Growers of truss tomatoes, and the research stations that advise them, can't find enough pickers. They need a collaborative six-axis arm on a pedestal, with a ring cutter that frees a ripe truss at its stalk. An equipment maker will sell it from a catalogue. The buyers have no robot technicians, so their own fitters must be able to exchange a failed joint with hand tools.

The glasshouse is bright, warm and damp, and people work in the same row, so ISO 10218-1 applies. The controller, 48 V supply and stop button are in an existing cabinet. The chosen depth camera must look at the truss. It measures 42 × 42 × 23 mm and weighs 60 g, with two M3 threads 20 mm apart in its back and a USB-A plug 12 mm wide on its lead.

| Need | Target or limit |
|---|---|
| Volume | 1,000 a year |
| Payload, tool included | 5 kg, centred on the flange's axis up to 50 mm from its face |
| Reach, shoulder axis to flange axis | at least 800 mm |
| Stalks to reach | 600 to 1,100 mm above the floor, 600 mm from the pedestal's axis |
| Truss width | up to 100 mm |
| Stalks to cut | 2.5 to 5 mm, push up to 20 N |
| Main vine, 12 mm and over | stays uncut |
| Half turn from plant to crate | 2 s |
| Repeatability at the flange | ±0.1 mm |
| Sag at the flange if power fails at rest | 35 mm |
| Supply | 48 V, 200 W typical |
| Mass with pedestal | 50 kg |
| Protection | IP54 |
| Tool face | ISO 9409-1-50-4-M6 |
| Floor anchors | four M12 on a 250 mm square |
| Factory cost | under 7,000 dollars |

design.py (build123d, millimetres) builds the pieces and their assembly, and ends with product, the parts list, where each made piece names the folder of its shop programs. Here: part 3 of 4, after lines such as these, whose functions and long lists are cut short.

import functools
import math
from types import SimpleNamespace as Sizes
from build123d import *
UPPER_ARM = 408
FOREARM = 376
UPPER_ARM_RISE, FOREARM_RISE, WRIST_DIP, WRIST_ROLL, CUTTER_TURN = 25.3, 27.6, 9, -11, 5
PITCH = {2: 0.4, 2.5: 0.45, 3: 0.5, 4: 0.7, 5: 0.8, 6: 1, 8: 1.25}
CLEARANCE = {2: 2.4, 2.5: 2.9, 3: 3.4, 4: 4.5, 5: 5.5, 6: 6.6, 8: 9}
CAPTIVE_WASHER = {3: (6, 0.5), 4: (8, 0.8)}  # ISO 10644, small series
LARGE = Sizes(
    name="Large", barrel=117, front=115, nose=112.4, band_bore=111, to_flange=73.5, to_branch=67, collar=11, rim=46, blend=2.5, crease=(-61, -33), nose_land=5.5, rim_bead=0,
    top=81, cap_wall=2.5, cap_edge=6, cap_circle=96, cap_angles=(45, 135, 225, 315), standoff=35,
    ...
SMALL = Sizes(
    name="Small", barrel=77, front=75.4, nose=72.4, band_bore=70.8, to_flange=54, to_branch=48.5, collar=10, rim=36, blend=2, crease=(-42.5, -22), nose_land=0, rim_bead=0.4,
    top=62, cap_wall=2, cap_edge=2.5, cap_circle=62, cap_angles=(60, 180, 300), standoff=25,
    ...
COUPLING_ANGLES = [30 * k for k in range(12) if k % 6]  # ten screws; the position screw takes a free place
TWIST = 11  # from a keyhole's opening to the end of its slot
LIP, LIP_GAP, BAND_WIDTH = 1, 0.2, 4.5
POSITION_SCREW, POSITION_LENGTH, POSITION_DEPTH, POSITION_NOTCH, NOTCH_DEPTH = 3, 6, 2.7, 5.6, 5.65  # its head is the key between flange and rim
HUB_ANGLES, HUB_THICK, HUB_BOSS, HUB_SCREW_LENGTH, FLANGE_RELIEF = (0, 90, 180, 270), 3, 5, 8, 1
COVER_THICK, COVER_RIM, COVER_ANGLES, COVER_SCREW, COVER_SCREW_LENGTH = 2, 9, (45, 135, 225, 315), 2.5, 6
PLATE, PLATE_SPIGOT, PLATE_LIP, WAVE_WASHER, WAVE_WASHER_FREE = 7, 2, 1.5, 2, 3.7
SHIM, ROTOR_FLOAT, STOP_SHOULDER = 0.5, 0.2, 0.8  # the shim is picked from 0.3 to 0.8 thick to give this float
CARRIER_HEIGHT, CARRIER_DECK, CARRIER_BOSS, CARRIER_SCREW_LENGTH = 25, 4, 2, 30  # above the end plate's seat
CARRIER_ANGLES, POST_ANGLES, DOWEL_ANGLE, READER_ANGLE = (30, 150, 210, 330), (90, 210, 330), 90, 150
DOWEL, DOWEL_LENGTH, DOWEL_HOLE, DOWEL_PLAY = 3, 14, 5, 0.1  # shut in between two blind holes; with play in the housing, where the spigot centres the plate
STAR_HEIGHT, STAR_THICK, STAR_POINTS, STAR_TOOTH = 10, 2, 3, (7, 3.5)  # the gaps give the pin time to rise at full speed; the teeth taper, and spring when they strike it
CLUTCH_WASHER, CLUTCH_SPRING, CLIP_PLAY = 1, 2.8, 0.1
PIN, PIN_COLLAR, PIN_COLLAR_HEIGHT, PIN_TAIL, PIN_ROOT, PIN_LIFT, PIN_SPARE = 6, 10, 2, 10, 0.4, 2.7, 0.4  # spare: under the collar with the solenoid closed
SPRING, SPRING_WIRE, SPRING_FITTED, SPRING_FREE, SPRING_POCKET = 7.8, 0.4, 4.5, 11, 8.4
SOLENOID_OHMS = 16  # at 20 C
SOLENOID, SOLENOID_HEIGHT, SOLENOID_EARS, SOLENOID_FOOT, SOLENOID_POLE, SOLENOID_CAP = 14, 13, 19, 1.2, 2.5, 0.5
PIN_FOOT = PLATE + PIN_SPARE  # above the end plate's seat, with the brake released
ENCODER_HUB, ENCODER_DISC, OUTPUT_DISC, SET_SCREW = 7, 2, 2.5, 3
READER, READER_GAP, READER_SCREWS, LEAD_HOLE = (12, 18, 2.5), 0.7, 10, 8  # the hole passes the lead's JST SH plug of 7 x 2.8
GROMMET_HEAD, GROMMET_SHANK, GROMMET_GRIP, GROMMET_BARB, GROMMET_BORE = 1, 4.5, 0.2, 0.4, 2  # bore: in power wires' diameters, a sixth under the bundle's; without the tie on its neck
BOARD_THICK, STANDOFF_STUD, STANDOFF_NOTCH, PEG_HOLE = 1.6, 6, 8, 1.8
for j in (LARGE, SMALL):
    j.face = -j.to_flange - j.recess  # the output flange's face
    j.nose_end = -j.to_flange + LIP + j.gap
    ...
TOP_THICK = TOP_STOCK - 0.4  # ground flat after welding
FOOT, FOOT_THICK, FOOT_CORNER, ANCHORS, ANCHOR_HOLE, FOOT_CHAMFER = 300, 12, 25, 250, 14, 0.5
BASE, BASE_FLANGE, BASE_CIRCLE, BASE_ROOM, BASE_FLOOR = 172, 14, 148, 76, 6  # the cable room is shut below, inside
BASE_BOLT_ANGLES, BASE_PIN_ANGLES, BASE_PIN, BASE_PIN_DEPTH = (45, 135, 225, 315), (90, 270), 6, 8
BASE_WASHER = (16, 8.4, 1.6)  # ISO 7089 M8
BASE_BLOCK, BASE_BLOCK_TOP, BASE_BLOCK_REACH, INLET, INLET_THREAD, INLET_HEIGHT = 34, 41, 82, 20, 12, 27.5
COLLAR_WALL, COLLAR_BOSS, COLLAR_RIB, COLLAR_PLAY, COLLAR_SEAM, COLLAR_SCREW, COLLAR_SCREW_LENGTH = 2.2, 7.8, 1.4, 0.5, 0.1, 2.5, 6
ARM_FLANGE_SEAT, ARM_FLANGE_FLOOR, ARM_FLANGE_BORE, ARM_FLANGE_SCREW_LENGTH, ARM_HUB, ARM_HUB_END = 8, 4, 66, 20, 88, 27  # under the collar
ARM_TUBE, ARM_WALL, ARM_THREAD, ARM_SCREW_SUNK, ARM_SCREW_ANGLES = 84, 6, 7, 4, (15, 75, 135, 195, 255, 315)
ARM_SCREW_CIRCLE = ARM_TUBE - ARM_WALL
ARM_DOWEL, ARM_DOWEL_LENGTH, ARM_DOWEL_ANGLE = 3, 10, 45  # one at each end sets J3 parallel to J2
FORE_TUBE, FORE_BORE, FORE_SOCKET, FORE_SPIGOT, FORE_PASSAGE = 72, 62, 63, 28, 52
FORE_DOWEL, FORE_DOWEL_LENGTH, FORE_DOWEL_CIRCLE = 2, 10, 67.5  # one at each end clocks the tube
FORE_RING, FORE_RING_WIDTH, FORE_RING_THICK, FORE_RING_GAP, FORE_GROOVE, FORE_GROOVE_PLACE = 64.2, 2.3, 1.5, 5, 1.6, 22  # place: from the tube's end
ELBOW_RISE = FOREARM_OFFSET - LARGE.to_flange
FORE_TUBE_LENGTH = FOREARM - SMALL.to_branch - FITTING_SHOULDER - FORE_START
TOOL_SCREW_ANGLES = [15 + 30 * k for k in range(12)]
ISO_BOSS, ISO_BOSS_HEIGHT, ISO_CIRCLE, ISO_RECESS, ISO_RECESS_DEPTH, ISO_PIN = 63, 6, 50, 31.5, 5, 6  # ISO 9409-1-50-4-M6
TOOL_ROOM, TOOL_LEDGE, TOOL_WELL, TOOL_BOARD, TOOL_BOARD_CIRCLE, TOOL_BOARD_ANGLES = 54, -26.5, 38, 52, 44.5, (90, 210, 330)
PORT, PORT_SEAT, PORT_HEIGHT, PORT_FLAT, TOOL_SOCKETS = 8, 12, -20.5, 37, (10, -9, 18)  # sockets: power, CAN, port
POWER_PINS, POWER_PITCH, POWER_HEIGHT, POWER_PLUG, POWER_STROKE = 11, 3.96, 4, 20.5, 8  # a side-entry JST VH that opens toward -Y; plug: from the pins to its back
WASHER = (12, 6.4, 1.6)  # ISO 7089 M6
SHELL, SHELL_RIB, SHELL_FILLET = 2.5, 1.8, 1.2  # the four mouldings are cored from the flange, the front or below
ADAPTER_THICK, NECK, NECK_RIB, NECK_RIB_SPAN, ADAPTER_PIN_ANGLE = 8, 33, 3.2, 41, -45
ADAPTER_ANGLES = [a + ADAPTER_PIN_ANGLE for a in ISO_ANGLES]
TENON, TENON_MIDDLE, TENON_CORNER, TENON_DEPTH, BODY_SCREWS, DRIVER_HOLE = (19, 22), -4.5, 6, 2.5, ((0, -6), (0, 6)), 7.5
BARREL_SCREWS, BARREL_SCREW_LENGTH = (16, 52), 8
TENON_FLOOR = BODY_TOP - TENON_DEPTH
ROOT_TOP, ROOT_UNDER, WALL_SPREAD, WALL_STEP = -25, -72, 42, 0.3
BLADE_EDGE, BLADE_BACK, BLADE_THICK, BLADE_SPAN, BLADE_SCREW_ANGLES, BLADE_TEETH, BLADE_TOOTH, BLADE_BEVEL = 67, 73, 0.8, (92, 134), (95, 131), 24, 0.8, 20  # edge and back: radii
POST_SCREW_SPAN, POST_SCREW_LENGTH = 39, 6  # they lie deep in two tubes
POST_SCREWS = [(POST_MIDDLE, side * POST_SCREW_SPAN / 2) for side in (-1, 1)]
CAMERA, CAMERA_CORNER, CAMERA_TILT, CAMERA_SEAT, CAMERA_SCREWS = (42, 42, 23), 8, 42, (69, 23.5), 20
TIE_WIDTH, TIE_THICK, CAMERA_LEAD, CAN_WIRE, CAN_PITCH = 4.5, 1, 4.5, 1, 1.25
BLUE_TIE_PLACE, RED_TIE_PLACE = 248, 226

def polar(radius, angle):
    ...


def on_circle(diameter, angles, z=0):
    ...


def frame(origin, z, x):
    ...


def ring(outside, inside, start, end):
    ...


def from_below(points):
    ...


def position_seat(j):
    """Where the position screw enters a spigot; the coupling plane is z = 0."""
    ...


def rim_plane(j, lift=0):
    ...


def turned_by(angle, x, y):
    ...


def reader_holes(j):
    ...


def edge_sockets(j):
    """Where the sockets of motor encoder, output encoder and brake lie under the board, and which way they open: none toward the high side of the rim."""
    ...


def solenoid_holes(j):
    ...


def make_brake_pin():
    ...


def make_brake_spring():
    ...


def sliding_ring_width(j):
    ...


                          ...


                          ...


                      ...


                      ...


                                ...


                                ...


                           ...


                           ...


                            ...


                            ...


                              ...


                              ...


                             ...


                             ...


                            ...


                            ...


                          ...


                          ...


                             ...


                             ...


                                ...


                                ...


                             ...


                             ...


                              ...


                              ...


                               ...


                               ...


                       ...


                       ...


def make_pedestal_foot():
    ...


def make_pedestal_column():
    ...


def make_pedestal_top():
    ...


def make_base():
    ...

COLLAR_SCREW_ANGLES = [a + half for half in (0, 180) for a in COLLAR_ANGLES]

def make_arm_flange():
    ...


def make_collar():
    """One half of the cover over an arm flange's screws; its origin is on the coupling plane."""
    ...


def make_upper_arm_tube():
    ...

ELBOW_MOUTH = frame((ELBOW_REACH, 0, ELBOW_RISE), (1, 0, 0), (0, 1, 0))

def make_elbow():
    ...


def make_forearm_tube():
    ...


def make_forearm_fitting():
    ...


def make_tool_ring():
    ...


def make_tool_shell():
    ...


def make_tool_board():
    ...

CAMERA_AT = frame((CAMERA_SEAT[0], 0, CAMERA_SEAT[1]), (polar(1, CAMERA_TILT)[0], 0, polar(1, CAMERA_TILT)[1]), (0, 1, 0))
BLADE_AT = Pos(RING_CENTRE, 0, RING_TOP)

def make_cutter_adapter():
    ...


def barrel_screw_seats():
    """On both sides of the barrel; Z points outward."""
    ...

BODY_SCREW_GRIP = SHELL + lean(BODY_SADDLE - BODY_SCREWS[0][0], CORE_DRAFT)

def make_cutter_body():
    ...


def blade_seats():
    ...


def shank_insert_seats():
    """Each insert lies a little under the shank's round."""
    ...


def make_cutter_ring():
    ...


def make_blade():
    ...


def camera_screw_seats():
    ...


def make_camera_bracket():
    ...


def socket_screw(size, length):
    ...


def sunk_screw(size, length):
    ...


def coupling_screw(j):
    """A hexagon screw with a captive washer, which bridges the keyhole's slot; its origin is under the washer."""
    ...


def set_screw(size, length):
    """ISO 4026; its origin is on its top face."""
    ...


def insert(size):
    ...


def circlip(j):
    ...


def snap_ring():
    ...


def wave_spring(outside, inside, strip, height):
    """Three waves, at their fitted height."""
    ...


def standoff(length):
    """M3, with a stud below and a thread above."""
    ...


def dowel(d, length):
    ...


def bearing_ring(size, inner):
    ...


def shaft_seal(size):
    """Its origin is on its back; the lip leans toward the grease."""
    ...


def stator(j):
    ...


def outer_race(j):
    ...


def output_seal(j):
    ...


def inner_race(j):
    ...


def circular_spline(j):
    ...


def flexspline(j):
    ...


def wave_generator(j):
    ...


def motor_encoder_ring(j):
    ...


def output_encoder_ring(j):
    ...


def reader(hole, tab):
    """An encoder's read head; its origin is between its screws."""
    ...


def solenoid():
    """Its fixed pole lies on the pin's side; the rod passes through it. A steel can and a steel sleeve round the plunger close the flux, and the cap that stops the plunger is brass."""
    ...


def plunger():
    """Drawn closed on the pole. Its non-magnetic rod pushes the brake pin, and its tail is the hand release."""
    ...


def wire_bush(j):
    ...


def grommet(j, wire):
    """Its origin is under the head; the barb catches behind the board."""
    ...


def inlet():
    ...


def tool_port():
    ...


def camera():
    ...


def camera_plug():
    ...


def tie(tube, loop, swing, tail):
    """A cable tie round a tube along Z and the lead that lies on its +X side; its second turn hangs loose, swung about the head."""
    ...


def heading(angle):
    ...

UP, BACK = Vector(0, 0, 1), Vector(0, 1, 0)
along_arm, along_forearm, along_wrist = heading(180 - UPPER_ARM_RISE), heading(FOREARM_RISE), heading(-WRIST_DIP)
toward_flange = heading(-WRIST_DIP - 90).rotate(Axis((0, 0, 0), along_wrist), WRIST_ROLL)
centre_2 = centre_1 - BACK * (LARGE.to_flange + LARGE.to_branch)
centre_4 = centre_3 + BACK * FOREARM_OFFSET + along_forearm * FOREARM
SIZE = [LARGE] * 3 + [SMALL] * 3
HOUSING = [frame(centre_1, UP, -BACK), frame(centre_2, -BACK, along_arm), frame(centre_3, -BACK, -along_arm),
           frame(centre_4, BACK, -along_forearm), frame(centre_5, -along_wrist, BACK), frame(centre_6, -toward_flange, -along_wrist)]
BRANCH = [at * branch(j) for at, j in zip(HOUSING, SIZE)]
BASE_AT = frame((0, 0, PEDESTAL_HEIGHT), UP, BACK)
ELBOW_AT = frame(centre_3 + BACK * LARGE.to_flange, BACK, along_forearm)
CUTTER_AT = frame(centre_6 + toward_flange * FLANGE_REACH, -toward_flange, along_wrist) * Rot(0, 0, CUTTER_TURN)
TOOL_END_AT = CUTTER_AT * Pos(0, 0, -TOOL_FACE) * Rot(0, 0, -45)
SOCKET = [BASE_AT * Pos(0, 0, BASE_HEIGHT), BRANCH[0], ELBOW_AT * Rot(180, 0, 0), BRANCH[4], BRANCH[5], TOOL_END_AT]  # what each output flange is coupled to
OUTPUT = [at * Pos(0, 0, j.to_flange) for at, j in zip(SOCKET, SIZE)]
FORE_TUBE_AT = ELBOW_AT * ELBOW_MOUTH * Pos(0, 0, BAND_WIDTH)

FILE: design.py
BLUE_TIE_AT = frame(centre_4 - along_forearm * (FOREARM - BLUE_TIE_PLACE), along_forearm, heading(FOREARM_RISE + 90))
RED_TIE_AT = frame(centre_2 + along_arm * RED_TIE_PLACE, along_arm, BACK)
PLUG_AT = Pos(-190, -200, 0) * Rot(0, 0, -115)
LINKS = ["base", "shoulder", "upper arm", "forearm", "wrist 1", "wrist 2", "tool"]
AXES = ["J1 base", "J2 shoulder", "J3 elbow", "J4 wrist 1", "J5 wrist 2", "J6 wrist 3"]
HOUSING_LINK = [LINKS[k] for k in (1, 2, 2, 3, 4, 5)]
OUTPUT_LINK = [LINKS[k] for k in (0, 1, 3, 4, 5, 6)]


def lifted(z, points=((0, 0),)):
    return [Pos(*p[:2], z) for p in points]


def module_places(j):
    """Every piece of a joint module: what carries it (housing, output, rotor, star, pin, plunger) and where its copies stand. A name with a capital is shared by both sizes."""
    pin, reader_at = [(0, -j.pin_radius)], Rot(0, 0, READER_ANGLE) * Pos(j.reader_screws, 0, 0)
    posts, standoffs, here = on_circle(j.post_circle, POST_ANGLES), on_circle(j.cap_circle, j.cap_angles), [Location()]
    tube_bearing = lifted(j.deck + CARRIER_BOSS - j.tube_bearing[2])
    return {
        "housing": ("housing", here), "cap": ("housing", here), "stator": ("housing", here), "flexspline": ("housing", here), "outer race": ("housing", here), "output seal": ("housing", here),
        "bearing outer": ("housing", lifted(j.front_bearing) + lifted(j.rear_bearing)), "bearing shim": ("housing", lifted(j.shim)), "wave washer": ("housing", lifted(j.shim + SHIM)),
        "seal cover": ("housing", here), "web seal": ("housing", from_below([(0, 0, j.web_seal_back)])), "Cover screw": ("housing", from_below(on_circle(j.cover_circle, COVER_ANGLES, j.web + 0.1))),
        "end plate": ("housing", lifted(j.seat)), "carrier": ("housing", lifted(j.seat)), "tube bearing outer": ("housing", tube_bearing), "drive board": ("housing", lifted(j.board_height)),
        "cap gasket": ("housing", [Location(rim_plane(j)) * Pos(0.2, 0, 0)]), "band": ("housing", lifted(j.shoulder - BAND_WIDTH)), "sliding ring": ("housing", lifted(j.shoulder - BAND_WIDTH - sliding_ring_width(j))),
        "gear screw": ("housing", from_below(on_circle(j.gear_circle, j.gear_angles, j.race_front))),
        "carrier screw": ("housing", lifted(j.deck - j.gear_screw - 0.4, on_circle(j.carrier_circle, CARRIER_ANGLES))),
        "board post": ("housing", lifted(j.deck, posts)), "cap standoff": ("housing", lifted(j.deck, standoffs)), "cap screw": ("housing", lifted(j.cap_seat + j.cap_wall, standoffs)),
        "Board screw": ("housing", lifted(j.board_height + BOARD_THICK, posts)), "Plate dowel": ("housing", lifted(j.seat - 4, on_circle(j.carrier_circle, [DOWEL_ANGLE]))),
        "Motor reader": ("housing", [Pos(0, 0, j.deck - CARRIER_DECK - READER[2]) * reader_at]), "Output reader": ("housing", [Pos(0, 0, j.deck) * reader_at]),
        "Reader screw": ("housing", lifted(j.deck + READER[2], reader_holes(j))), "Solenoid": ("housing", lifted(j.deck, pin)), "Solenoid screw": ("housing", lifted(j.deck + SOLENOID_FOOT, solenoid_holes(j))),
        "Brake spring": ("housing", lifted(j.seat + PIN_FOOT - SPRING_FITTED, pin)), "Brake pin": ("pin", lifted(j.seat + PIN_FOOT, pin)), "Plunger": ("plunger", lifted(j.deck, pin)),
        "rotor shaft": ("rotor", here), "magnet ring": ("rotor", here), "wave generator": ("rotor", here), "bearing inner": ("rotor", lifted(j.front_bearing) + lifted(j.rear_bearing)),
        "brake star": ("star", lifted(j.star)), "clutch washer": ("rotor", lifted(j.star - CLUTCH_WASHER) + lifted(j.star + STAR_THICK)), "clutch spring": ("rotor", lifted(j.motor_ring - CLUTCH_SPRING)),
        "motor encoder ring": ("rotor", lifted(j.motor_ring)), "circlip": ("rotor", lifted(j.wave_hub - j.clip) + lifted(j.motor_ring + ENCODER_DISC)),
        "inner race": ("output", here), "circular spline": ("output", here), "output flange": ("output", here), "tube hub": ("output", here), "wire tube": ("output", here),
        "nose seal": ("output", lifted(j.nose_seal_back)), "tube bearing inner": ("output", tube_bearing), "Encoder screw": ("output", [Pos(0, 0, j.output_ring) * frame(j.set_screw, (1, 0, 0), (0, 1, 0))]),
        "output encoder ring": ("output", lifted(j.output_ring)), "wire bush": ("output", lifted(j.tube_end)),
        "flange screw": ("output", from_below(on_circle(j.spline_circle, j.spline_angles, j.face + j.gear_screw + 0.4))),
        "hub screw": ("output", from_below(on_circle(j.hub_circle, HUB_ANGLES, j.face + 0.1))),
        "coupling screw": ("output", [at * Rot(0, 0, a + 30) for at, a in zip(lifted(-j.to_flange + LIP, on_circle(j.circle, COUPLING_ANGLES)), COUPLING_ANGLES)]),
    }


PLACES = [module_places(j) for j in SIZE]


def fitted(name, shape, size=None):
    """The copies of a module's piece in the joints of one size, or in all six."""
    return [(OUTPUT[k] if PLACES[k][name][0] == "output" else HOUSING[k]) * at * shape for k in range(6) if size in (None, SIZE[k]) for at in PLACES[k][name][1]]


GROMMET_PLACES = [[output * Pos(0, 0, j.face) * Rot(180, 0, 0), at * Pos(0, 0, j.board_height + BOARD_THICK)] for output, at, j in zip(OUTPUT, HOUSING, SIZE)]  # in the hub, in the board
POSITION_PLACES = [at * position_seat(j) for at, j in [*zip(BRANCH, SIZE), (SOCKET[0], LARGE), (SOCKET[2], LARGE), (SOCKET[5], SMALL)]]


# ================================================================ wiring
def place(at, x=0, y=0, z=0):
    return [round(v, 2) for v in (at * Pos(x, y, z)).position]


def way(at, x=0, y=0, z=0):
    return [round(v, 5) for v in ((at * Pos(x, y, z)).position - at.position).normalized()]


def stop_at(link, at, point, direction):
    return [link, place(at, *point), way(at, *direction)]


def backward(stops):
    return [[link, point, [-v for v in direction]] for link, point, direction in reversed(stops)]


def bundle(d):
    """The four wires side by side: colour, diameter, offset toward the power pair, offset across, and side."""
    return [("red plastic", d, 0.42 * d, -d / 2 - 0.1, -1), ("black plastic", d, 0.42 * d, d / 2 + 0.1, 1), ("blue plastic", CAN_WIRE, -0.45 * d - 0.4, -0.7, -1), ("white plastic", CAN_WIRE, -0.45 * d - 0.4, 0.7, 1)]


def twisted(link, start, end, u, v):
    """Stops along a straight way from one frame to another on the same Z axis; the bundle turns evenly between them."""
    turn = Plane(start).x_dir.get_signed_angle(Plane(end).x_dir, Plane(start).z_dir)
    length = (end.position - start.position).dot(Plane(start).z_dir)
    return [stop_at(link, start * Rot(0, 0, turn * k / 4), (u, -v, length * k / 4), (0, 0, 1)) for k in range(4)]

def tube_lead(k, wire):
    """From the face of joint k's output flange, through its tube, to the board."""
    (_, d, u, v, side), j, at, link = wire, SIZE[k], HOUSING[k], HOUSING_LINK[k]
    top = j.board_height + BOARD_THICK
    mouth = top + GROMMET_HEAD + 1
    stops = twisted(OUTPUT_LINK[k], OUTPUT[k] * Pos(0, 0, j.face - GROMMET_HEAD), at * Pos(0, 0, mouth - 8) * Rot(0, 0, 180), u, v)
    stops += [stop_at(link, at, (-u, v, mouth - 8), (0, 0, 1)), stop_at(link, at, (-u, v, mouth), (0, 0, 1))]
    if u > 0:
        bend = 3.2 * j.wire
        return stops + [stop_at(link, at, (-u - bend, v, mouth + bend), (-1, 0, 0)), stop_at(link, at, (-j.terminal, side * j.terminal_pitch / 2, mouth + bend * 0.3), (-0.5, 0, -1))]
    bend = (j.can_socket + u) / 2
    return stops + [stop_at(link, at, (bend - u, v, mouth + bend), (1, 0, 0)), stop_at(link, at, (j.can_socket, side * CAN_PITCH / 2, mouth), (0, 0, -1)), stop_at(link, at, (j.can_socket, side * CAN_PITCH / 2, top), (0, 0, -1))]


def branch_lead(k, wire):
    """From joint k's board, down the notch and through the window, to the middle of its branch face."""
    (_, d, u, v, side), j, at, link = wire, SIZE[k], HOUSING[k], HOUSING_LINK[k]
    top, face = j.board_height + BOARD_THICK, j.branch_floor - 1
    if u > 0:
        run, bend, y, level = j.wire_run, 3.1 * j.wire, side * j.terminal_pitch / 2, top + 2.1 * j.wire
        stops = [stop_at(link, at, (j.terminal, y, level - 2), (1, 0, 0.4)), stop_at(link, at, (run - bend, y, level), (1, 0, 0)), stop_at(link, at, (run, y, level - bend), (0, 0, -1))]
    else:
        run, (x, y) = j.wire_run - 0.5 * j.wire - 1.3, j.branch_can
        y, edge = y + side * CAN_PITCH / 2, j.window / 2 - 2.2 + 0.7 * side
        stops = [stop_at(link, at, (x, y, top), (0, 0, 1)), stop_at(link, at, (x, y, top + 3), (0, 0, 1)), stop_at(link, at, ((x + run) / 2, (y + edge) / 2, top + 3 + (run - x) / 2), (run - x, edge - y, 0)),
                 stop_at(link, at, (run, edge, top + 3), (0, 0, -1)), stop_at(link, at, (run, edge, j.deck), (0, 0, -1))]
    return stops + [stop_at(link, at, (run, v, u + face - run), (0, 0, -1)), stop_at(link, at, (face, v, u), (1, 0, 0))]


def tool_lead(wire):
    """From under the hub of J6 to the tool board: CAN goes straight down, power in a loop to its plug, which lies flat."""
    (_, d, u, v, side), (power, can, _), top = wire, TOOL_SOCKETS, TOOL_LEDGE + BOARD_THICK
    if u < 0:
        return [stop_at("tool", TOOL_END_AT, (can, -side * CAN_PITCH / 2, top), (0, 0, -1))]
    high, low, back = -SMALL.recess - GROMMET_HEAD - 3.8 * d, top + POWER_HEIGHT, POWER_PINS - POWER_PLUG
    loop = math.hypot(power - u, high - low) / 2
    stops = [((u, back, high), (0, -1, 0)), (((u + power) / 2, back - loop, (high + low) / 2), (power - u, 0, low - high)), ((power, back, low), (0, 1, 0)), ((power, back + POWER_STROKE, low), (0, 1, 0))]
    return [stop_at("tool", TOOL_END_AT * Pos(-side * POWER_PITCH / 2, 0), *stop) for stop in stops]


def harness():
    runs = []
    for wire in bundle(LARGE.wire):
        _, d, u, v, side = wire
        bend, level = 11 - u, INLET_HEIGHT + u
        feed = [stop_at("base", BASE_AT, (BASE_BLOCK_REACH - 10, -v, level), (-1, 0, 0)), stop_at("base", BASE_AT, (u + bend, -v, level), (-1, 0, 0)), stop_at("base", BASE_AT, (u, -v, level + bend), (0, 0, 1))]
        # The branches of J2 and J3 face each other, so each pair changes sides in the upper arm to reach the same pins.
        crossing = stop_at("upper arm", HOUSING[1], (UPPER_ARM / 2, 0, 6 * u + 5 * side), (1, 0, 0))
        runs += [(wire, feed + tube_lead(0, wire)), (wire, branch_lead(0, wire)[:-1] + tube_lead(1, wire)), (wire, branch_lead(1, wire) + [crossing] + backward(branch_lead(2, wire)))]
    for wire in bundle(SMALL.wire):
        _, d, u, v, side = wire
        start, end = ELBOW_AT * frame((ELBOW_RISE - 14, 0, ELBOW_RISE), (1, 0, 0), (0, 0, -1)), BRANCH[3] * Pos(0, 0, 5) * Rot(180, 0, 0)
        forearm = [stop_at("forearm", ELBOW_AT, (u, v, 14), (0, 0, 1))] + twisted("forearm", start, end, u, -v) + [stop_at("forearm", end, (u, v, 0), (0, 0, 1))]
        runs += [(wire, backward(tube_lead(2, wire)) + forearm + backward(branch_lead(3, wire)))]
        runs += [(wire, backward(tube_lead(k, wire)) + backward(branch_lead(k + 1, wire)[:-1])) for k in (3, 4)]
        runs += [(wire, backward(tube_lead(5, wire)) + tool_lead(wire))]
    return [{"d": wire[1], "finish": wire[0], "through": stops} for wire, stops in runs]


def module_leads(k):
    """Three phases, whose plug hangs in the carrier's notch; and the leads of both encoders and the brake, which are plugged in from the side."""
    j, at, link, up = SIZE[k], HOUSING[k], HOUSING_LINK[k], (0, 0, 1)
    half = j.phase_pitch / 2
    pins = [(half, -half), (-half, half), (half, half)] if j is LARGE else [(0, n * j.phase_pitch) for n in (-1, 0, 1)]
    winding = j.stator / 2 - 2.5  # the phases leave it inside the stator's seat
    leads = [(j.phase_wire, [stop_at(link, at, (min(j.phase_socket + x, winding), y, j.stack[1] + j.coil), up), stop_at(link, at, (j.phase_socket + x, y, j.board_height), up)]) for x, y in pins]
    starts = [((*turned_by(READER_ANGLE, *j.motor_lead), j.deck - CARRIER_DECK), up), ((*turned_by(READER_ANGLE, *j.output_lead), j.deck + READER[2]), up),
              ((-SOLENOID / 2, -j.pin_radius, j.deck + 5), (-1, 0, 0))]
    for start, ((x, y), facing) in zip(starts, edge_sockets(j)):
        u, v = polar(1, facing)
        loop = [((x + 4 * u, y + 4 * v, j.board_height - 8.5), (u, v, 0)), ((x + 7.5 * u, y + 7.5 * v, j.board_height - 5), up), ((x + 2 * u, y + 2 * v, j.board_height - 1.5), (-u, -v, 0))]
        leads += [(1.2, [stop_at(link, at, *stop) for stop in (start, *loop)])]
    return [{"d": d, "finish": "black plastic", "through": stops} for d, stops in leads]


def outer_leads():
    port = [stop_at("tool", TOOL_END_AT, (TOOL_SOCKETS[2], 0, TOOL_LEDGE + BOARD_THICK + 1), (1, 0, 0.3)), stop_at("tool", TOOL_END_AT, (PORT_FLAT - 9, 0, PORT_HEIGHT), (1, 0, 0))]
    on_forearm, on_arm = FORE_TUBE / 2 + CAMERA_LEAD / 2 + 0.1, ARM_TUBE / 2 + CAMERA_LEAD / 2 + 0.1
    lead = [stop_at("tool", CUTTER_AT * CAMERA_AT, (CAMERA[0] / 2, 0, 9), (1, 0, 0)),
            stop_at("wrist 2", HOUSING[5], (-35, -68, -20), (0.6, 0, 1)), stop_at("wrist 2", HOUSING[5], (12, -56, 43), (0.6, 0.1, 1)),
            stop_at("forearm", BLUE_TIE_AT, (28, 36, 194), (0.8, -0.1, -0.6)), stop_at("forearm", BLUE_TIE_AT, (47, 22, 142), (0, -0.15, -1)),
            stop_at("forearm", BLUE_TIE_AT, (42, 17, 75), (-0.1, -0.2, -1)),
            stop_at("forearm", BLUE_TIE_AT, (on_forearm, 0, 6), (0, 0, -1)), stop_at("forearm", BLUE_TIE_AT, (on_forearm, 0, -6), (0, 0, -1)),
            stop_at("forearm", BLUE_TIE_AT, (53, -8, -76), (0.2, -0.15, -1)), stop_at("forearm", BLUE_TIE_AT, (53, -22, -144), (-0.15, -0.25, -1)),
            stop_at("forearm", BLUE_TIE_AT, (22, -46, -220), (-0.8, -0.2, -0.6)), stop_at("forearm", BLUE_TIE_AT, (-45, -30, -232), (-1, 0.6, 0.3)),
            stop_at("upper arm", RED_TIE_AT, (62, 0, 55), (-0.6, 0, -1)),
            stop_at("upper arm", RED_TIE_AT, (on_arm, 0, 6), (0, 0, -1)), stop_at("upper arm", RED_TIE_AT, (on_arm, 0, -6), (0, 0, -1)),
            stop_at("upper arm", RED_TIE_AT, (42, 62, -38), (0, 1, -0.6)),
            stop_at("base", BASE_AT, (-100, 154, 53), (0, -0.25, -1)), stop_at("base", BASE_AT, (-100, 144, -34), (0, 0, -1)),
            stop_at("base", PLUG_AT, (-70, 0, 60), (0.3, 0, -1)), stop_at("base", PLUG_AT, (0, 0, 4), (1, 0, 0))]
    return [{"d": 2.5, "finish": "grey plastic", "through": port}, {"d": CAMERA_LEAD, "finish": "black rubber", "through": lead}]


# ================================================================ lists for the product
def title(j, name):
    return name if name[0].isupper() else f"{j.name} {name}"


def copies(k, *names):
    """The copies of these pieces in joint k."""
    return [f"{title(SIZE[k], name)}-{(k if name[0].isupper() else k % 3) * len(PLACES[k][name][1]) + n + 1}" for name in names for n in range(len(PLACES[k][name][1]))]


def one(k, name):
    return copies(k, name)[0]


def series(name, first, last):
    return [f"{name}-{n}" for n in range(first, last + 1)]


def grommets(k):
    """Joint k's grommets by what carries them. The elbow has the large joints' holes and the wrist's thin wires."""
    names = series("Large grommet", 1, 4) + series("Elbow grommet", 1, 2) + series("Small grommet", 1, 6)
    return {"output": [names[2 * k]], "housing": [names[2 * k + 1]]}


def carried(k, by):
    return copies(k, *[name for name, (carrier_of, _) in PLACES[k].items() if carrier_of == by]) + grommets(k).get(by, [])


def made(name, material, finish, **more):
    return {name: {"folder": name.lower().replace(" ", "_"), "material": material, "finish": finish, **more}}


def thread(male, d, start, end, pitch=None):
    return {"male": male, "d": d, "pitch": pitch or PITCH[d], "from": list(start), "to": list(end)}


def bought_standoff(length):
    return {"bought": f"hexagon standoff M3 x {length}, male and female", "material": "brass C360", "finish": "chrome", "grams": round(0.19 * length, 1),
            "threads": [thread(True, 3, (0, 0, 0), (0, 0, -STANDOFF_STUD)), thread(False, 3, (0, 0, length), (0, 0, length - 8))]}


def bought_grommet(j, wire, grams):
    return {"bought": f"split cable grommet for a hole of {j.tube_bore}, bore {GROMMET_BORE * wire:g}", "material": "rubber EPDM", "finish": "black rubber", "grams": grams}


def black_screw(kind, size, length):
    return {"bought": f"{kind} M{size}x{length}", "finish": "blackened steel"}


ORANGE, BLACK_ALUMINIUM, BLACK, GREY, WHITE = "#ee8a14 paint", "#17181b anodised aluminium", "#1b1c20 plastic", "#4a545c paint", "#eef0f0 plastic"


def module_pieces(j):
    large = j is LARGE
    mean, repeated, stop = j.gear_torques
    gear = f"strain wave reducer, hollow hat type with crossed-roller bearing and seal, high-torque series, size {j.gear_size}, {j.ratio}:1, {mean} N m mean load, {repeated} N m peak, {stop} N m in an emergency stop"
    tube_bearing = {"bought": "sealed ball bearing {} ({} x {} x {})".format(6702 if large else 6700, *j.tube_bearing), "material": "bearing steel 100Cr6", "finish": "steel", "grams": 1.7 if large else 0.9}
    washer, thick = CAPTIVE_WASHER[j.bolt]
    motor = "frameless brushless motor 85 x 29, 48 V, 500 W, 1.6 N m rated, 2.4 N m peak, 3100 rpm" if large else "frameless brushless motor 54 x 19, 48 V, 65 W, 0.2 N m rated, 0.5 N m peak, 3100 rpm"
    grams = dict(zip(("flexspline", "outer race", "inner race", "circular spline", "wave generator", "stator", "magnet ring", "encoder"), (140, 500, 350, 175, 170, 480, 155, 22) if large else (45, 165, 100, 40, 36, 140, 36, 9)))
    steel, springy = {"material": "alloy steel 42CrMo4", "finish": "steel"}, {"material": "spring steel", "finish": "steel", "flexible": True}
    parts = {name: {"bought": gear, **steel, "grams": grams[name]} for name in ("flexspline", "outer race", "inner race", "circular spline", "wave generator")}
    parts["inner race"]["threads"] = [thread(False, j.gear_screw, p, (*p[:2], p[2] + 2.6 * j.gear_screw)) for p in on_circle(j.spline_circle, j.spline_angles, j.spline_back)]
    parts |= {
        "output seal": {"bought": gear, "material": "rubber NBR", "finish": "black rubber", "grams": 2},
        "stator": {"bought": motor, "material": "copper", "finish": "copper", "grams": grams["stator"]},
        "magnet ring": {"bought": motor, **steel, "grams": grams["magnet ring"]},
        "bearing outer": {"bought": f"BEARING {6805 if large else 6803}"}, "bearing inner": {"bought": f"BEARING {6805 if large else 6803}"},
        "tube bearing outer": tube_bearing, "tube bearing inner": tube_bearing,
        **{name: {"bought": "rotary shaft seal {} x {} x {}".format(*size), "material": "rubber NBR", "finish": "black rubber", "grams": round(size[0] / 20, 1)} for name, size in (("web seal", j.web_seal), ("nose seal", j.nose_seal))},
        "bearing shim": {"bought": f"hardened shim ring {j.shim_bore} x {j.bearing[1]} x {SHIM}", "material": "spring steel", "finish": "steel", "grams": 1.4 if large else 0.7},
        "wave washer": {"bought": f"wave spring washer {j.preload_bore} x {j.washer_room - 0.3:g}, free height {WAVE_WASHER_FREE}, {j.preload} N at {WAVE_WASHER}", **springy, "grams": 1.7 if large else 0.5},
        "clutch spring": {"bought": f"wave spring washer {j.shaft_end + 0.5} x {j.clutch}, free height 4.45, {j.clutch_force} N at {CLUTCH_SPRING}", **springy, "grams": 1.6 if large else 0.5},
        "circlip": {"bought": f"circlip DIN 471 {j.shaft_end} x {j.clip}", **springy, "finish": "blackened steel", "grams": 1.5 if large else 0.7},
        "wire bush": {"bought": f"nylon cable bush for a bore of {j.tube_bore}", "material": "PA6", "finish": "#e6e4dc plastic", "grams": 0.3},
        "motor encoder ring": {"bought": f"absolute magnetic encoder ring {j.encoder} on a steel disc, bore {j.shaft_end} with two flats", **steel, "finish": "dark grey plastic", "grams": grams["encoder"]},
        "output encoder ring": {"bought": f"absolute magnetic encoder ring {j.encoder} on a hub, bore {j.tube_step}", **steel, "finish": "dark grey plastic", "grams": grams["encoder"] + 4,
                                "threads": [thread(False, SET_SCREW, j.set_screw, (j.tube_step / 2, *j.set_screw[1:]))]},
        "board post": bought_standoff(j.post), "cap standoff": bought_standoff(j.standoff),
        "gear screw": black_screw("ISO4762", j.gear_screw, j.gear_screw_length), "flange screw": black_screw("ISO4762", j.gear_screw, j.gear_screw_length),
        "carrier screw": black_screw("ISO4762", j.gear_screw, CARRIER_SCREW_LENGTH), "cap screw": black_screw("ISO4762", 3, 8),
        "hub screw": {"bought": f"ISO10642 M{j.hub_screw}x{HUB_SCREW_LENGTH}"},
        "coupling screw": {"bought": f"hexagon screw M{j.bolt} x {j.bolt_length}, class {'10.9' if large else '8.8'}, with captive washer {washer} x {thick} (ISO 10644)", "material": "bolt steel 23MnB4", "finish": "blackened steel",
                           "grams": 2.4 if large else 1, "threads": [thread(True, j.bolt, (0, 0, 0), (0, 0, thick - j.bolt_length))]},
    }
    pieces = {title(j, name): entry for name, entry in parts.items()}
    for name, material, finish in (("housing", "aluminium A356", ORANGE), ("cap", "PC-ABS", BLACK), ("output flange", "aluminium 7075-T6", BLACK_ALUMINIUM), ("tube hub", "aluminium 6061-T6", "aluminium"),
                                   ("wire tube", "stainless steel 304", "stainless steel"), ("rotor shaft", "alloy steel 42CrMo4", "steel"), ("end plate", "aluminium 6061-T6", "aluminium"),
                                   ("carrier", "aluminium 6061-T6", "aluminium"), ("brake star", "spring steel", "steel"), ("drive board", "FR4", "green plastic"),
                                   ("sliding ring", "acetal (POM)", "black plastic"), ("band", "rubber NBR", "black rubber"),
                                   ("clutch washer", "phosphor bronze", "bronze"), ("cap gasket", "foam", "black rubber"), ("seal cover", "aluminium 6061-T6", "aluminium")):
        pieces |= made(title(j, name), material, finish)
    return pieces


def module_joins(k):
    pairs = [("stator", "housing", "glue"), ("magnet ring", "rotor shaft", "glue"), ("wire tube", "tube hub", "glue"), ("wire bush", "wire tube", "glue"),
             ("cap gasket", "housing", "glue"),  # it is self-adhesive
             ("tube bearing outer", "carrier", "press"), ("web seal", "seal cover", "press"), ("nose seal", "output flange", "press"),
             ("wave generator", "rotor shaft", "press"),  # a light fit that only centres it: flats and circlip carry it
             ("Plate dowel", "end plate", "press"),  # m6 in H7, drawn at its nominal size
             ("band", "housing", "press")]  # the rubber is stretched on by hand
    (in_hub,), (in_board,), shaft = *grommets(k).values(), one(k, "rotor shaft")
    return ([[one(k, a), one(k, b), how] for a, b, how in pairs] + [[inner, shaft, "press"] for inner in copies(k, "bearing inner")]
            + [[clip, shaft, "snap"] for clip in copies(k, "circlip")] + [[in_hub, one(k, "tube hub"), "press"], [in_board, one(k, "drive board"), "snap"]])


def put(names, at, direction=(0, 0, 1), travel=60):
    return {"put": [names] if isinstance(names, str) else names, "from": way(at, *direction), "travel": travel}


def twisted_on(name, socket, side):
    """Over the coupling screws' heads, and home with a twist. side: 1 if the flange comes to the socket, -1 if the socket comes to the flange."""
    return {**put(name, socket, (0, 0, side), 40), "turn": {"at": place(socket), "axis": way(socket, z=1), "angle": side * TWIST}}


def position_screw(n):
    return put(f"Position screw-{n}", POSITION_PLACES[n - 1], travel=10)


def module_steps(k):
    at, j, front = HOUSING[k], SIZE[k], (0, 0, -1)
    rear_of = lambda *names, travel=j.top: put(copies(k, *names), at, travel=travel)
    front_of = lambda *names, travel=j.top: put(copies(k, *names), at, front, travel)
    (outer_front, outer_rear), (inner_front, inner_rear) = copies(k, "bearing outer"), copies(k, "bearing inner")
    (under_star, over_star), (clip_front, clip_rear) = copies(k, "clutch washer"), copies(k, "circlip")
    return {"group": f"joint {k + 1}", "steps": [
        {"put": copies(k, "housing")}, rear_of("stator"),
        {"group": f"rotor {k + 1}", "steps": [{"put": copies(k, "rotor shaft")}, rear_of("magnet ring"), put([outer_front, inner_front], at, front), put([outer_rear, inner_rear], at)]},
        {"group": f"cover {k + 1}", "steps": [{"put": copies(k, "seal cover")}, rear_of("web seal")]},
        put(f"@rotor {k + 1}", at, travel=140), put(f"@cover {k + 1}", at, front, 80), front_of("Cover screw"), rear_of("bearing shim"), rear_of("wave washer"),
        {"group": f"end plate {k + 1}", "steps": [{"put": copies(k, "end plate")}, rear_of("Plate dowel")]},
        put(f"@end plate {k + 1}", at),
        # The wave generator is pressed on while the shaft's rear end is still bare and stands on the press's anvil.
        front_of("flexspline", "outer race", "output seal", "inner race", "circular spline", "wave generator"), front_of("gear screw"), put(clip_front, at, front),
        rear_of("Brake spring"), rear_of("Brake pin"), put(under_star, at), rear_of("brake star"), put(over_star, at), rear_of("clutch spring"), rear_of("motor encoder ring"), put(clip_rear, at),
        {"group": f"carrier {k + 1}", "steps": [{"put": copies(k, "carrier")}, rear_of("tube bearing outer", "tube bearing inner"), front_of("Motor reader"), rear_of("Output reader"), rear_of("Reader screw")]},
        put(f"@carrier {k + 1}", at), rear_of("carrier screw"), rear_of("Solenoid", "Plunger"), rear_of("Solenoid screw"),
        {"group": f"flange {k + 1}", "steps": [{"put": copies(k, "output flange")}, rear_of("nose seal")]},
        front_of("band"), front_of("sliding ring"), put(f"@flange {k + 1}", at, front), front_of("flange screw"),
        {"group": f"tube {k + 1}", "steps": [{"put": copies(k, "tube hub")}, rear_of("wire tube")]},
        put(f"@tube {k + 1}", at, front, 150), front_of("hub screw"), rear_of("output encoder ring"), put(copies(k, "Encoder screw"), OUTPUT[k] * PLACES[k]["Encoder screw"][1][0], travel=6), rear_of("wire bush"),
        rear_of("board post"), rear_of("cap standoff"), rear_of("drive board"), rear_of("Board screw"),
        put(grommets(k)["output"], at, front), put(grommets(k)["housing"], at), rear_of("cap gasket")]}


def coupling_screws(k):
    return put(copies(k, "coupling screw"), SOCKET[k], travel=20)


def from_the_side(name, at, angle, out=40):
    """Brought in square to the upper arm, and then along it."""
    return {"put": [name], "path": [[45 * v for v in way(at, z=1)], [out * v for v in way(at, *polar(1, angle))]]}


def flange_screws(end):
    return [from_the_side(f"Arm flange screw-{end * len(COUPLING_ANGLES) + n + 1}", BRANCH[1 + end], a) for n, a in enumerate(COUPLING_ANGLES)]


def collar_steps(end):
    at, count = BRANCH[1 + end], len(COLLAR_SCREW_ANGLES)
    return ([from_the_side(f"Collar-{2 * end + n + 1}", at, a, 80) for n, a in enumerate((90, 270))]
            + [from_the_side(f"Collar screw-{end * count + n + 1}", at, a) for n, a in enumerate(COLLAR_SCREW_ANGLES)])


def assembly_order():
    arm, wrist_end, cutter = BRANCH[1], BRANCH[3], CUTTER_AT
    down, near, far = (0, 0, -1), (0, -1, 0), (0, 1, 0)
    on_both_sides = lambda name: [put(series(name, 1, 4)[k::2], cutter, side, 20) for k, side in enumerate((near, far))]
    modules = [module_steps(k) for k in range(6)]
    modules[3]["steps"] += [put(series("Small coupling screw", 31, 40), wrist_end, travel=20)]
    modules[4]["steps"] += [coupling_screws(3)]
    modules[5]["steps"] += [coupling_screws(4)]
    return [
        {"put": ["Pedestal foot-1"]}, put("Pedestal column-1", BASE_AT), put("Pedestal top-1", BASE_AT), put(series("Base pin", 1, 2), BASE_AT),
        put("Base-1", BASE_AT), put("Inlet-1", BASE_AT, (1, 0, 0)), put(series("Base washer", 1, 4), BASE_AT), put(series("Base bolt", 1, 4), BASE_AT),
        coupling_screws(0), modules[0], twisted_on("@joint 1", SOCKET[0], 1), position_screw(7),
        coupling_screws(1), modules[1], twisted_on("@joint 2", SOCKET[1], 1), position_screw(1),
        {"group": "upper arm", "steps": [{"put": ["Upper arm tube-1"]}, put("Arm dowel-1", arm, down), put("Arm dowel-2", arm),
                                         put("Arm flange-1", arm, down), put(series("Arm screw", 1, 6), arm, down), put("Arm flange-2", arm), put(series("Arm screw", 7, 12), arm)]},
        put("@upper arm", arm), *flange_screws(0), position_screw(2), *collar_steps(0),
        modules[2], put("@joint 3", arm), *flange_screws(1), position_screw(3), *collar_steps(1),
        {"group": "forearm", "steps": [{"put": ["Elbow-1"]}, put("Forearm dowel-1", FORE_TUBE_AT), put("Small band-4", FORE_TUBE_AT), put("Forearm ring-1", FORE_TUBE_AT), put("Forearm tube-1", FORE_TUBE_AT),
                                       put("Forearm dowel-2", FORE_TUBE_AT), {"group": "forearm end", "steps": [{"put": ["Forearm fitting-1"]}, put("Small band-5", wrist_end), put("Forearm ring-2", wrist_end)]},
                                       put("@forearm end", FORE_TUBE_AT), coupling_screws(2)]},
        twisted_on("@forearm", SOCKET[2], -1), position_screw(8),
        modules[3], twisted_on("@joint 4", wrist_end, -1), position_screw(4),
        modules[4], twisted_on("@joint 5", SOCKET[3], -1), position_screw(5),
        modules[5], twisted_on("@joint 6", SOCKET[4], -1), position_screw(6),
        {"group": "tool end", "steps": [{"put": ["Tool shell-1"]}, put("Tool board-1", TOOL_END_AT), put(series("Tool board screw", 1, 3), TOOL_END_AT), put("Tool port-1", TOOL_END_AT, (1, 0, 0)),
                                        put("Tool ring-1", TOOL_END_AT), put(series("Tool ring screw", 1, 12), TOOL_END_AT), coupling_screws(5)]},
        twisted_on("@tool end", SOCKET[5], -1), position_screw(9),
        *[put(copies(k, name), HOUSING[k]) for k in range(6) for name in ("cap", "cap screw")],
        {"group": "adapter", "steps": [{"put": ["Cutter adapter-1"]}, put(series("Body insert", 1, 2), cutter, down), put("Flange pin-1", cutter)]},
        put("@adapter", cutter, down), put(series("Adapter washer", 1, 4), cutter, down), put(series("Adapter screw", 1, 4), cutter, down),
        put("Cutter body-1", cutter, down), put(series("Body screw", 1, 2), cutter, down, 90),
        {"group": "ring", "steps": [{"put": ["Cutter ring-1"]}, put(series("Blade insert", 1, 2), cutter), put(series("Post insert", 1, 2), cutter), *on_both_sides("Shank insert"),
                                    put("Blade-1", cutter), put(series("Blade screw", 1, 2), cutter), put("Camera bracket-1", cutter), put(series("Post screw", 1, 2), cutter),
                                    put("Camera-1", cutter * CAMERA_AT), put(series("Camera screw", 1, 2), cutter * CAMERA_AT, down, 30)]},
        put("@ring", cutter, (1, 0, 0)), *on_both_sides("Barrel screw"),
        {"put": ["Blue tie-1"], "in_place": "tied"}, {"put": ["Red tie-1"], "in_place": "tied"}, put("Camera plug-1", BASE_AT)]


POSE = [0, UPPER_ARM_RISE - 90, 180 - UPPER_ARM_RISE - FOREARM_RISE, FOREARM_RISE + WRIST_DIP, WRIST_ROLL + 90, CUTTER_TURN]
TURNS_ABOUT = [UP, BACK, BACK, BACK, along_wrist, -toward_flange]

if __name__ == "__main__":
    L, S = LARGE, SMALL
    small_band, small_coupling_screw = make_small_band(), coupling_screw(S)
    arm_flange, collar = make_arm_flange(), make_collar()
    base_pin, arm_dowel, fore_dowel = dowel(BASE_PIN, 16), dowel(ARM_DOWEL, ARM_DOWEL_LENGTH), dowel(FORE_DOWEL, FORE_DOWEL_LENGTH)
    adapter_seats = [CUTTER_AT * at for at in from_below(on_circle(ISO_CIRCLE, ADAPTER_ANGLES, -ADAPTER_THICK))]
    under_tenon = [CUTTER_AT * at for at in from_below([(x, y, TENON_FLOOR) for x, y in BODY_SCREWS])]
    on_root = [CUTTER_AT * Pos(x, y, ROOT_TOP) for x, y in POST_SCREWS]
    assembly = Compound(children=[
        Location() * make_pedestal_foot(),  # Pedestal foot-1
        Pos(0, 0, FOOT_THICK) * make_pedestal_column(),  # Pedestal column-1
        BASE_AT * Pos(0, 0, -TOP_THICK) * make_pedestal_top(),  # Pedestal top-1
        BASE_AT * make_base(),  # Base-1
        *[BASE_AT * Pos(p) * base_pin for p in on_circle(BASE_CIRCLE, BASE_PIN_ANGLES, -7.5)],  # Base pin
        *[BASE_AT * Pos(p) * ring(*BASE_WASHER[:2], 0, BASE_WASHER[2]) for p in on_circle(BASE_CIRCLE, BASE_BOLT_ANGLES, BASE_FLANGE)],  # Base washer
        *[BASE_AT * Pos(p) * socket_screw(8, 30) for p in on_circle(BASE_CIRCLE, BASE_BOLT_ANGLES, BASE_FLANGE + BASE_WASHER[2])],  # Base bolt
        BASE_AT * frame((BASE_BLOCK_REACH, 0, INLET_HEIGHT), (1, 0, 0), (0, 1, 0)) * inlet(),  # Inlet-1
        *fitted("housing", make_large_housing(), L),  # Large housing
        *fitted("cap", make_large_cap(), L),  # Large cap
        *fitted("output flange", make_large_output_flange(), L),  # Large output flange
        *fitted("tube hub", make_large_tube_hub(), L),  # Large tube hub
        *fitted("wire tube", make_large_wire_tube(), L),  # Large wire tube
        *fitted("rotor shaft", make_large_rotor_shaft(), L),  # Large rotor shaft
        *fitted("seal cover", make_large_seal_cover(), L),  # Large seal cover
        *fitted("end plate", make_large_end_plate(), L),  # Large end plate
        *fitted("carrier", make_large_carrier(), L),  # Large carrier
        *fitted("brake star", make_large_brake_star(), L),  # Large brake star
        *fitted("clutch washer", make_large_clutch_washer(), L),  # Large clutch washer
        *fitted("clutch spring", wave_spring(L.clutch, L.shaft_end + 0.5, L.clutch_strip, CLUTCH_SPRING), L),  # Large clutch spring
        *fitted("circlip", circlip(L), L),  # Large circlip
        *fitted("cap gasket", make_large_cap_gasket(), L),  # Large cap gasket
        *fitted("drive board", make_large_drive_board(), L),  # Large drive board
        *fitted("sliding ring", make_large_sliding_ring(), L),  # Large sliding ring
        *fitted("band", make_large_band(), L),  # Large band
        *fitted("stator", stator(L), L),  # Large stator
        *fitted("magnet ring", ring(L.stator_bore - 1, L.magnet_bore, *L.stack), L),  # Large magnet ring
        *fitted("bearing outer", bearing_ring(L.bearing, inner=False), L),  # Large bearing outer
        *fitted("bearing inner", bearing_ring(L.bearing, inner=True), L),  # Large bearing inner
        *fitted("bearing shim", ring(L.bearing[1] - 0.2, L.shim_bore, 0, SHIM), L),  # Large bearing shim
        *fitted("wave washer", wave_spring(L.washer_room - 0.3, L.preload_bore, L.preload_strip, WAVE_WASHER), L),  # Large wave washer
        *fitted("flexspline", flexspline(L), L),  # Large flexspline
        *fitted("circular spline", circular_spline(L), L),  # Large circular spline
        *fitted("wave generator", wave_generator(L), L),  # Large wave generator
        *fitted("outer race", outer_race(L), L),  # Large outer race
        *fitted("inner race", inner_race(L), L),  # Large inner race
        *fitted("output seal", output_seal(L), L),  # Large output seal
        *fitted("motor encoder ring", motor_encoder_ring(L), L),  # Large motor encoder ring
        *fitted("output encoder ring", output_encoder_ring(L), L),  # Large output encoder ring
        *fitted("tube bearing outer", bearing_ring(L.tube_bearing, inner=False), L),  # Large tube bearing outer
        *fitted("tube bearing inner", bearing_ring(L.tube_bearing, inner=True), L),  # Large tube bearing inner
        *fitted("web seal", shaft_seal(L.web_seal), L),  # Large web seal
        *fitted("nose seal", shaft_seal(L.nose_seal), L),  # Large nose seal
        *fitted("wire bush", wire_bush(L), L),  # Large wire bush
        *fitted("board post", standoff(L.post), L),  # Large board post
        *fitted("cap standoff", standoff(L.standoff), L),  # Large cap standoff
        *fitted("gear screw", socket_screw(L.gear_screw, L.gear_screw_length), L),  # Large gear screw
        *fitted("flange screw", socket_screw(L.gear_screw, L.gear_screw_length), L),  # Large flange screw
        *fitted("carrier screw", socket_screw(L.gear_screw, CARRIER_SCREW_LENGTH), L),  # Large carrier screw
        *fitted("hub screw", sunk_screw(L.hub_screw, HUB_SCREW_LENGTH), L),  # Large hub screw
        *fitted("cap screw", socket_screw(3, 8), L),  # Large cap screw
        *fitted("coupling screw", coupling_screw(L), L),  # Large coupling screw
        *fitted("housing", make_small_housing(), S),  # Small housing
        *fitted("cap", make_small_cap(), S),  # Small cap
        *fitted("output flange", make_small_output_flange(), S),  # Small output flange
        *fitted("tube hub", make_small_tube_hub(), S),  # Small tube hub
        *fitted("wire tube", make_small_wire_tube(), S),  # Small wire tube
        *fitted("rotor shaft", make_small_rotor_shaft(), S),  # Small rotor shaft
        *fitted("seal cover", make_small_seal_cover(), S),  # Small seal cover
        *fitted("end plate", make_small_end_plate(), S),  # Small end plate
        *fitted("carrier", make_small_carrier(), S),  # Small carrier
        *fitted("brake star", make_small_brake_star(), S),  # Small brake star
        *fitted("clutch washer", make_small_clutch_washer(), S),  # Small clutch washer
        *fitted("clutch spring", wave_spring(S.clutch, S.shaft_end + 0.5, S.clutch_strip, CLUTCH_SPRING), S),  # Small clutch spring
        *fitted("circlip", circlip(S), S),  # Small circlip
        *fitted("cap gasket", make_small_cap_gasket(), S),  # Small cap gasket
        *fitted("drive board", make_small_drive_board(), S),  # Small drive board
        *fitted("sliding ring", make_small_sliding_ring(), S),  # Small sliding ring
        *fitted("band", small_band, S),  # Small band
        *fitted("stator", stator(S), S),  # Small stator
        *fitted("magnet ring", ring(S.stator_bore - 1, S.magnet_bore, *S.stack), S),  # Small magnet ring
        *fitted("bearing outer", bearing_ring(S.bearing, inner=False), S),  # Small bearing outer
        *fitted("bearing inner", bearing_ring(S.bearing, inner=True), S),  # Small bearing inner
        *fitted("bearing shim", ring(S.bearing[1] - 0.2, S.shim_bore, 0, SHIM), S),  # Small bearing shim
        *fitted("wave washer", wave_spring(S.washer_room - 0.3, S.preload_bore, S.preload_strip, WAVE_WASHER), S),  # Small wave washer
        *fitted("flexspline", flexspline(S), S),  # Small flexspline
        *fitted("circular spline", circular_spline(S), S),  # Small circular spline
        *fitted("wave generator", wave_generator(S), S),  # Small wave generator
        *fitted("outer race", outer_race(S), S),  # Small outer race
        *fitted("inner race", inner_race(S), S),  # Small inner race
        *fitted("output seal", output_seal(S), S),  # Small output seal
        *fitted("motor encoder ring", motor_encoder_ring(S), S),  # Small motor encoder ring
        *fitted("output encoder ring", output_encoder_ring(S), S),  # Small output encoder ring
        *fitted("tube bearing outer", bearing_ring(S.tube_bearing, inner=False), S),  # Small tube bearing outer
        *fitted("tube bearing inner", bearing_ring(S.tube_bearing, inner=True), S),  # Small tube bearing inner
        *fitted("web seal", shaft_seal(S.web_seal), S),  # Small web seal
        *fitted("nose seal", shaft_seal(S.nose_seal), S),  # Small nose seal
        *fitted("wire bush", wire_bush(S), S),  # Small wire bush
        *fitted("board post", standoff(S.post), S),  # Small board post
        *fitted("cap standoff", standoff(S.standoff), S),  # Small cap standoff
        *fitted("gear screw", socket_screw(S.gear_screw, S.gear_screw_length), S),  # Small gear screw
        *fitted("flange screw", socket_screw(S.gear_screw, S.gear_screw_length), S),  # Small flange screw
        *fitted("carrier screw", socket_screw(S.gear_screw, CARRIER_SCREW_LENGTH), S),  # Small carrier screw
        *fitted("hub screw", sunk_screw(S.hub_screw, HUB_SCREW_LENGTH), S),  # Small hub screw
        *fitted("cap screw", socket_screw(3, 8), S),  # Small cap screw
        *fitted("coupling screw", small_coupling_screw, S),  # Small coupling screw
        *fitted("Brake pin", make_brake_pin()),  # Brake pin
        *fitted("Brake spring", make_brake_spring()),  # Brake spring
        *fitted("Solenoid", solenoid()),  # Solenoid
        *fitted("Plunger", plunger()),  # Plunger
        *fitted("Solenoid screw", socket_screw(2.5, 5)),  # Solenoid screw
        *fitted("Cover screw", sunk_screw(COVER_SCREW, COVER_SCREW_LENGTH)),  # Cover screw
        *fitted("Encoder screw", set_screw(SET_SCREW, SET_SCREW)),  # Encoder screw
        *fitted("Motor reader", reader(2, 5)),  # Motor reader
        *fitted("Output reader", reader(CLEARANCE[2], 0)),  # Output reader
        *fitted("Reader screw", socket_screw(2, 10)),  # Reader screw
        *fitted("Plate dowel", dowel(DOWEL, DOWEL_LENGTH)),  # Plate dowel
        *fitted("Board screw", socket_screw(3, 6)),  # Board screw

        *[at * grommet(L, L.wire) for pair in GROMMET_PLACES[:2] for at in pair],  # Large grommet
        *[at * grommet(L, S.wire) for at in GROMMET_PLACES[2]],  # Elbow grommet
        *[at * grommet(S, S.wire) for pair in GROMMET_PLACES[3:] for at in pair],  # Small grommet
        *[at * socket_screw(POSITION_SCREW, POSITION_LENGTH) for at in POSITION_PLACES],  # Position screw
        *[at * arm_flange for at in BRANCH[1:3]],  # Arm flange
        *[at * Pos(p) * socket_screw(L.bolt, ARM_FLANGE_SCREW_LENGTH) for at in BRANCH[1:3] for p in on_circle(L.circle, COUPLING_ANGLES, ARM_FLANGE_SEAT)],  # Arm flange screw
        *[at * Rot(0, 0, half) * collar for at in BRANCH[1:3] for half in (0, 180)],  # Collar
        *[at * Pos(p) * socket_screw(COLLAR_SCREW, COLLAR_SCREW_LENGTH) for at in BRANCH[1:3] for p in on_circle(L.circle, COLLAR_SCREW_ANGLES, ARM_FLANGE_SEAT + COLLAR_WALL)],  # Collar screw
        BRANCH[1] * Pos(0, 0, ARM_FLANGE_FLOOR) * make_upper_arm_tube(),  # Upper arm tube-1
        *[at * p * socket_screw(3, 12) for at in BRANCH[1:3] for p in from_below(on_circle(ARM_SCREW_CIRCLE, ARM_SCREW_ANGLES, ARM_SCREW_SUNK - L.recess))],  # Arm screw
        *[at * Pos(*polar(ARM_SCREW_CIRCLE / 2, ARM_DOWEL_ANGLE), ARM_FLANGE_FLOOR - ARM_DOWEL_LENGTH / 2) * arm_dowel for at in BRANCH[1:3]],  # Arm dowel
        ELBOW_AT * make_elbow(),  # Elbow-1
        FORE_TUBE_AT * make_forearm_tube(),  # Forearm tube-1
        BRANCH[3] * make_forearm_fitting(),  # Forearm fitting-1
        *[FORE_TUBE_AT * Pos(FORE_DOWEL_CIRCLE / 2, 0, z - FORE_DOWEL_LENGTH / 2) * fore_dowel for z in (0, FORE_TUBE_LENGTH)],  # Forearm dowel
        *[FORE_TUBE_AT * end * Pos(0, 0, FORE_GROOVE_PLACE) * snap_ring() for end in (Location(), *from_below([(0, 0, FORE_TUBE_LENGTH)]))],  # Forearm ring
        *[at * small_band for at in (ELBOW_AT * ELBOW_MOUTH, BRANCH[3] * Pos(0, 0, LIP))],  # Small band
        *[BRANCH[3] * Pos(0, 0, S.to_flange) * at * small_coupling_screw for at in PLACES[3]["coupling screw"][1]],  # Small coupling screw
        TOOL_END_AT * make_tool_ring(),  # Tool ring-1
        TOOL_END_AT * make_tool_shell(),  # Tool shell-1
        *[TOOL_END_AT * Pos(p) * sunk_screw(2.5, 12) for p in on_circle(S.circle, TOOL_SCREW_ANGLES, -S.recess - 0.1)],  # Tool ring screw
        TOOL_END_AT * Pos(0, 0, TOOL_LEDGE) * make_tool_board(),  # Tool board-1
        *[TOOL_END_AT * Pos(p) * socket_screw(2.5, 6) for p in on_circle(TOOL_BOARD_CIRCLE, TOOL_BOARD_ANGLES, TOOL_LEDGE + BOARD_THICK)],  # Tool board screw
        TOOL_END_AT * frame((PORT_FLAT, 0, PORT_HEIGHT), (1, 0, 0), (0, 1, 0)) * tool_port(),  # Tool port-1
        CUTTER_AT * make_cutter_adapter(),  # Cutter adapter-1
        CUTTER_AT * Pos(*polar(ISO_CIRCLE / 2, ADAPTER_PIN_ANGLE), -6) * dowel(ISO_PIN, 12),  # Flange pin-1
        *[at * ring(*WASHER[:2], 0, WASHER[2]) for at in adapter_seats],  # Adapter washer
        *[at * Pos(0, 0, WASHER[2]) * socket_screw(6, 18) for at in adapter_seats],  # Adapter screw
        *[at * insert(4) for at in under_tenon],  # Body insert
        CUTTER_AT * make_cutter_body(),  # Cutter body-1
        *[at * Pos(0, 0, BODY_SCREW_GRIP) * socket_screw(4, 10) for at in under_tenon],  # Body screw
        CUTTER_AT * make_cutter_ring(),  # Cutter ring-1
        *[CUTTER_AT * at * insert(3) for at in shank_insert_seats()],  # Shank insert
        *[CUTTER_AT * at * Pos(0, 0, -0.1) * sunk_screw(3, BARREL_SCREW_LENGTH) for at in barrel_screw_seats()],  # Barrel screw
        *[CUTTER_AT * at * insert(2) for at in blade_seats()],  # Blade insert
        CUTTER_AT * BLADE_AT * make_blade(),  # Blade-1
        *[CUTTER_AT * at * Pos(0, 0, BLADE_THICK) * socket_screw(2, 5) for at in blade_seats()],  # Blade screw
        *[at * insert(2.5) for at in on_root],  # Post insert
        CUTTER_AT * make_camera_bracket(),  # Camera bracket-1
        *[at * Pos(0, 0, SHELL) * socket_screw(2.5, POST_SCREW_LENGTH) for at in on_root],  # Post screw
        CUTTER_AT * CAMERA_AT * camera(),  # Camera-1
        *[CUTTER_AT * at * socket_screw(3, 6) for at in camera_screw_seats()],  # Camera screw
        BLUE_TIE_AT * tie(FORE_TUBE, (65, 57), (31, 10, -8), 42),  # Blue tie-1
        RED_TIE_AT * tie(ARM_TUBE, (51, 48), (0, -12, 0), 0),  # Red tie-1
        PLUG_AT * camera_plug(),  # Camera plug-1
    ])

    SOLENOID_UNIT = f"tubular push solenoid {SOLENOID} x {SOLENOID_HEIGHT} with conical pole, brass back stop and through rod, {SOLENOID_OHMS} ohm, class F, 12 V pulsed, stroke {PIN_LIFT}: 2.2 N open at 9 W, 2.6 N closed at 1 W"
    product = {
        "name": "Tomato harvesting collaborative arm",
        "yearly": 1000,
        "pieces": {
            **made("Pedestal foot", "mild steel S235", GREY), **made("Pedestal column", "mild steel S235", GREY), **made("Pedestal top", "mild steel S235", GREY),
            **made("Base", "aluminium 6061-T6", BLACK_ALUMINIUM), **module_pieces(L), **module_pieces(S),
            **made("Brake pin", "case-hardening steel 16MnCr5", "steel"), **made("Brake spring", "spring steel", "steel"),
            **made("Arm flange", "aluminium 6061-T6", BLACK_ALUMINIUM), **made("Collar", "PC-ABS", BLACK), **made("Upper arm tube", "aluminium 6061-T6", ORANGE), **made("Elbow", "aluminium A356", ORANGE),
            **made("Forearm tube", "aluminium 6061-T6", ORANGE), **made("Forearm fitting", "aluminium 6061-T6", ORANGE),
            **made("Tool ring", "aluminium 6061-T6", BLACK_ALUMINIUM), **made("Tool shell", "aluminium 6061-T6", BLACK_ALUMINIUM), **made("Tool board", "FR4", "green plastic"),
            **made("Cutter adapter", "ASA", WHITE), **made("Cutter body", "ASA", WHITE), **made("Cutter ring", "ASA", WHITE), **made("Camera bracket", "ASA", WHITE),
            **made("Blade", "stainless steel 420", "stainless steel"),
            "Solenoid": {"bought": SOLENOID_UNIT, "material": "mild steel S235", "finish": "zinc steel", "grams": 12},
            "Plunger": {"bought": SOLENOID_UNIT, "material": "mild steel S235", "finish": "steel", "grams": 1},
            "Motor reader": {"bought": "absolute magnetic encoder read head, 17 bit, SPI, 3.3 V 40 mA", "material": "FR4", "finish": "green plastic", "grams": 2,
                             "threads": [thread(False, 2, (0, side * READER_SCREWS / 2, 0), (0, side * READER_SCREWS / 2, READER[2])) for side in (-1, 1)]},
            "Output reader": {"bought": "absolute magnetic encoder read head, 19 bit, SPI, 3.3 V 40 mA", "material": "FR4", "finish": "green plastic", "grams": 2},
            "Large grommet": bought_grommet(L, L.wire, 0.6), "Elbow grommet": bought_grommet(L, S.wire, 0.7), "Small grommet": bought_grommet(S, S.wire, 0.3),
            "Inlet": {"bought": "circular panel connector M20 with its sealing ring, IP67, 4 poles, 48 V 25 A and CAN", "material": "brass C360", "finish": "chrome", "grams": 38, "threads": [thread(True, INLET, (0, 0, 0), (0, 0, -10), 1)]},
            "Tool port": {"bought": "M8 panel connector, 8 poles, 30 V 1.5 A, with dust cap", "material": "brass C360", "finish": "chrome", "grams": 7, "threads": [thread(True, PORT, (0, 0, 0), (0, 0, -9), 1)]},
            "Camera": {"bought": "colour and depth camera 42 x 42 x 23, USB 5 V 2 W", "material": "aluminium 6061-T6", "finish": "aluminium", "grams": 60,
                       "threads": [thread(False, 3, (side * CAMERA_SCREWS / 2, 0, 0), (side * CAMERA_SCREWS / 2, 0, 4.5)) for side in (-1, 1)]},
            "Camera plug": {"bought": "USB-A plug of the camera's lead", "material": "PVC", "finish": "black plastic", "grams": 8},
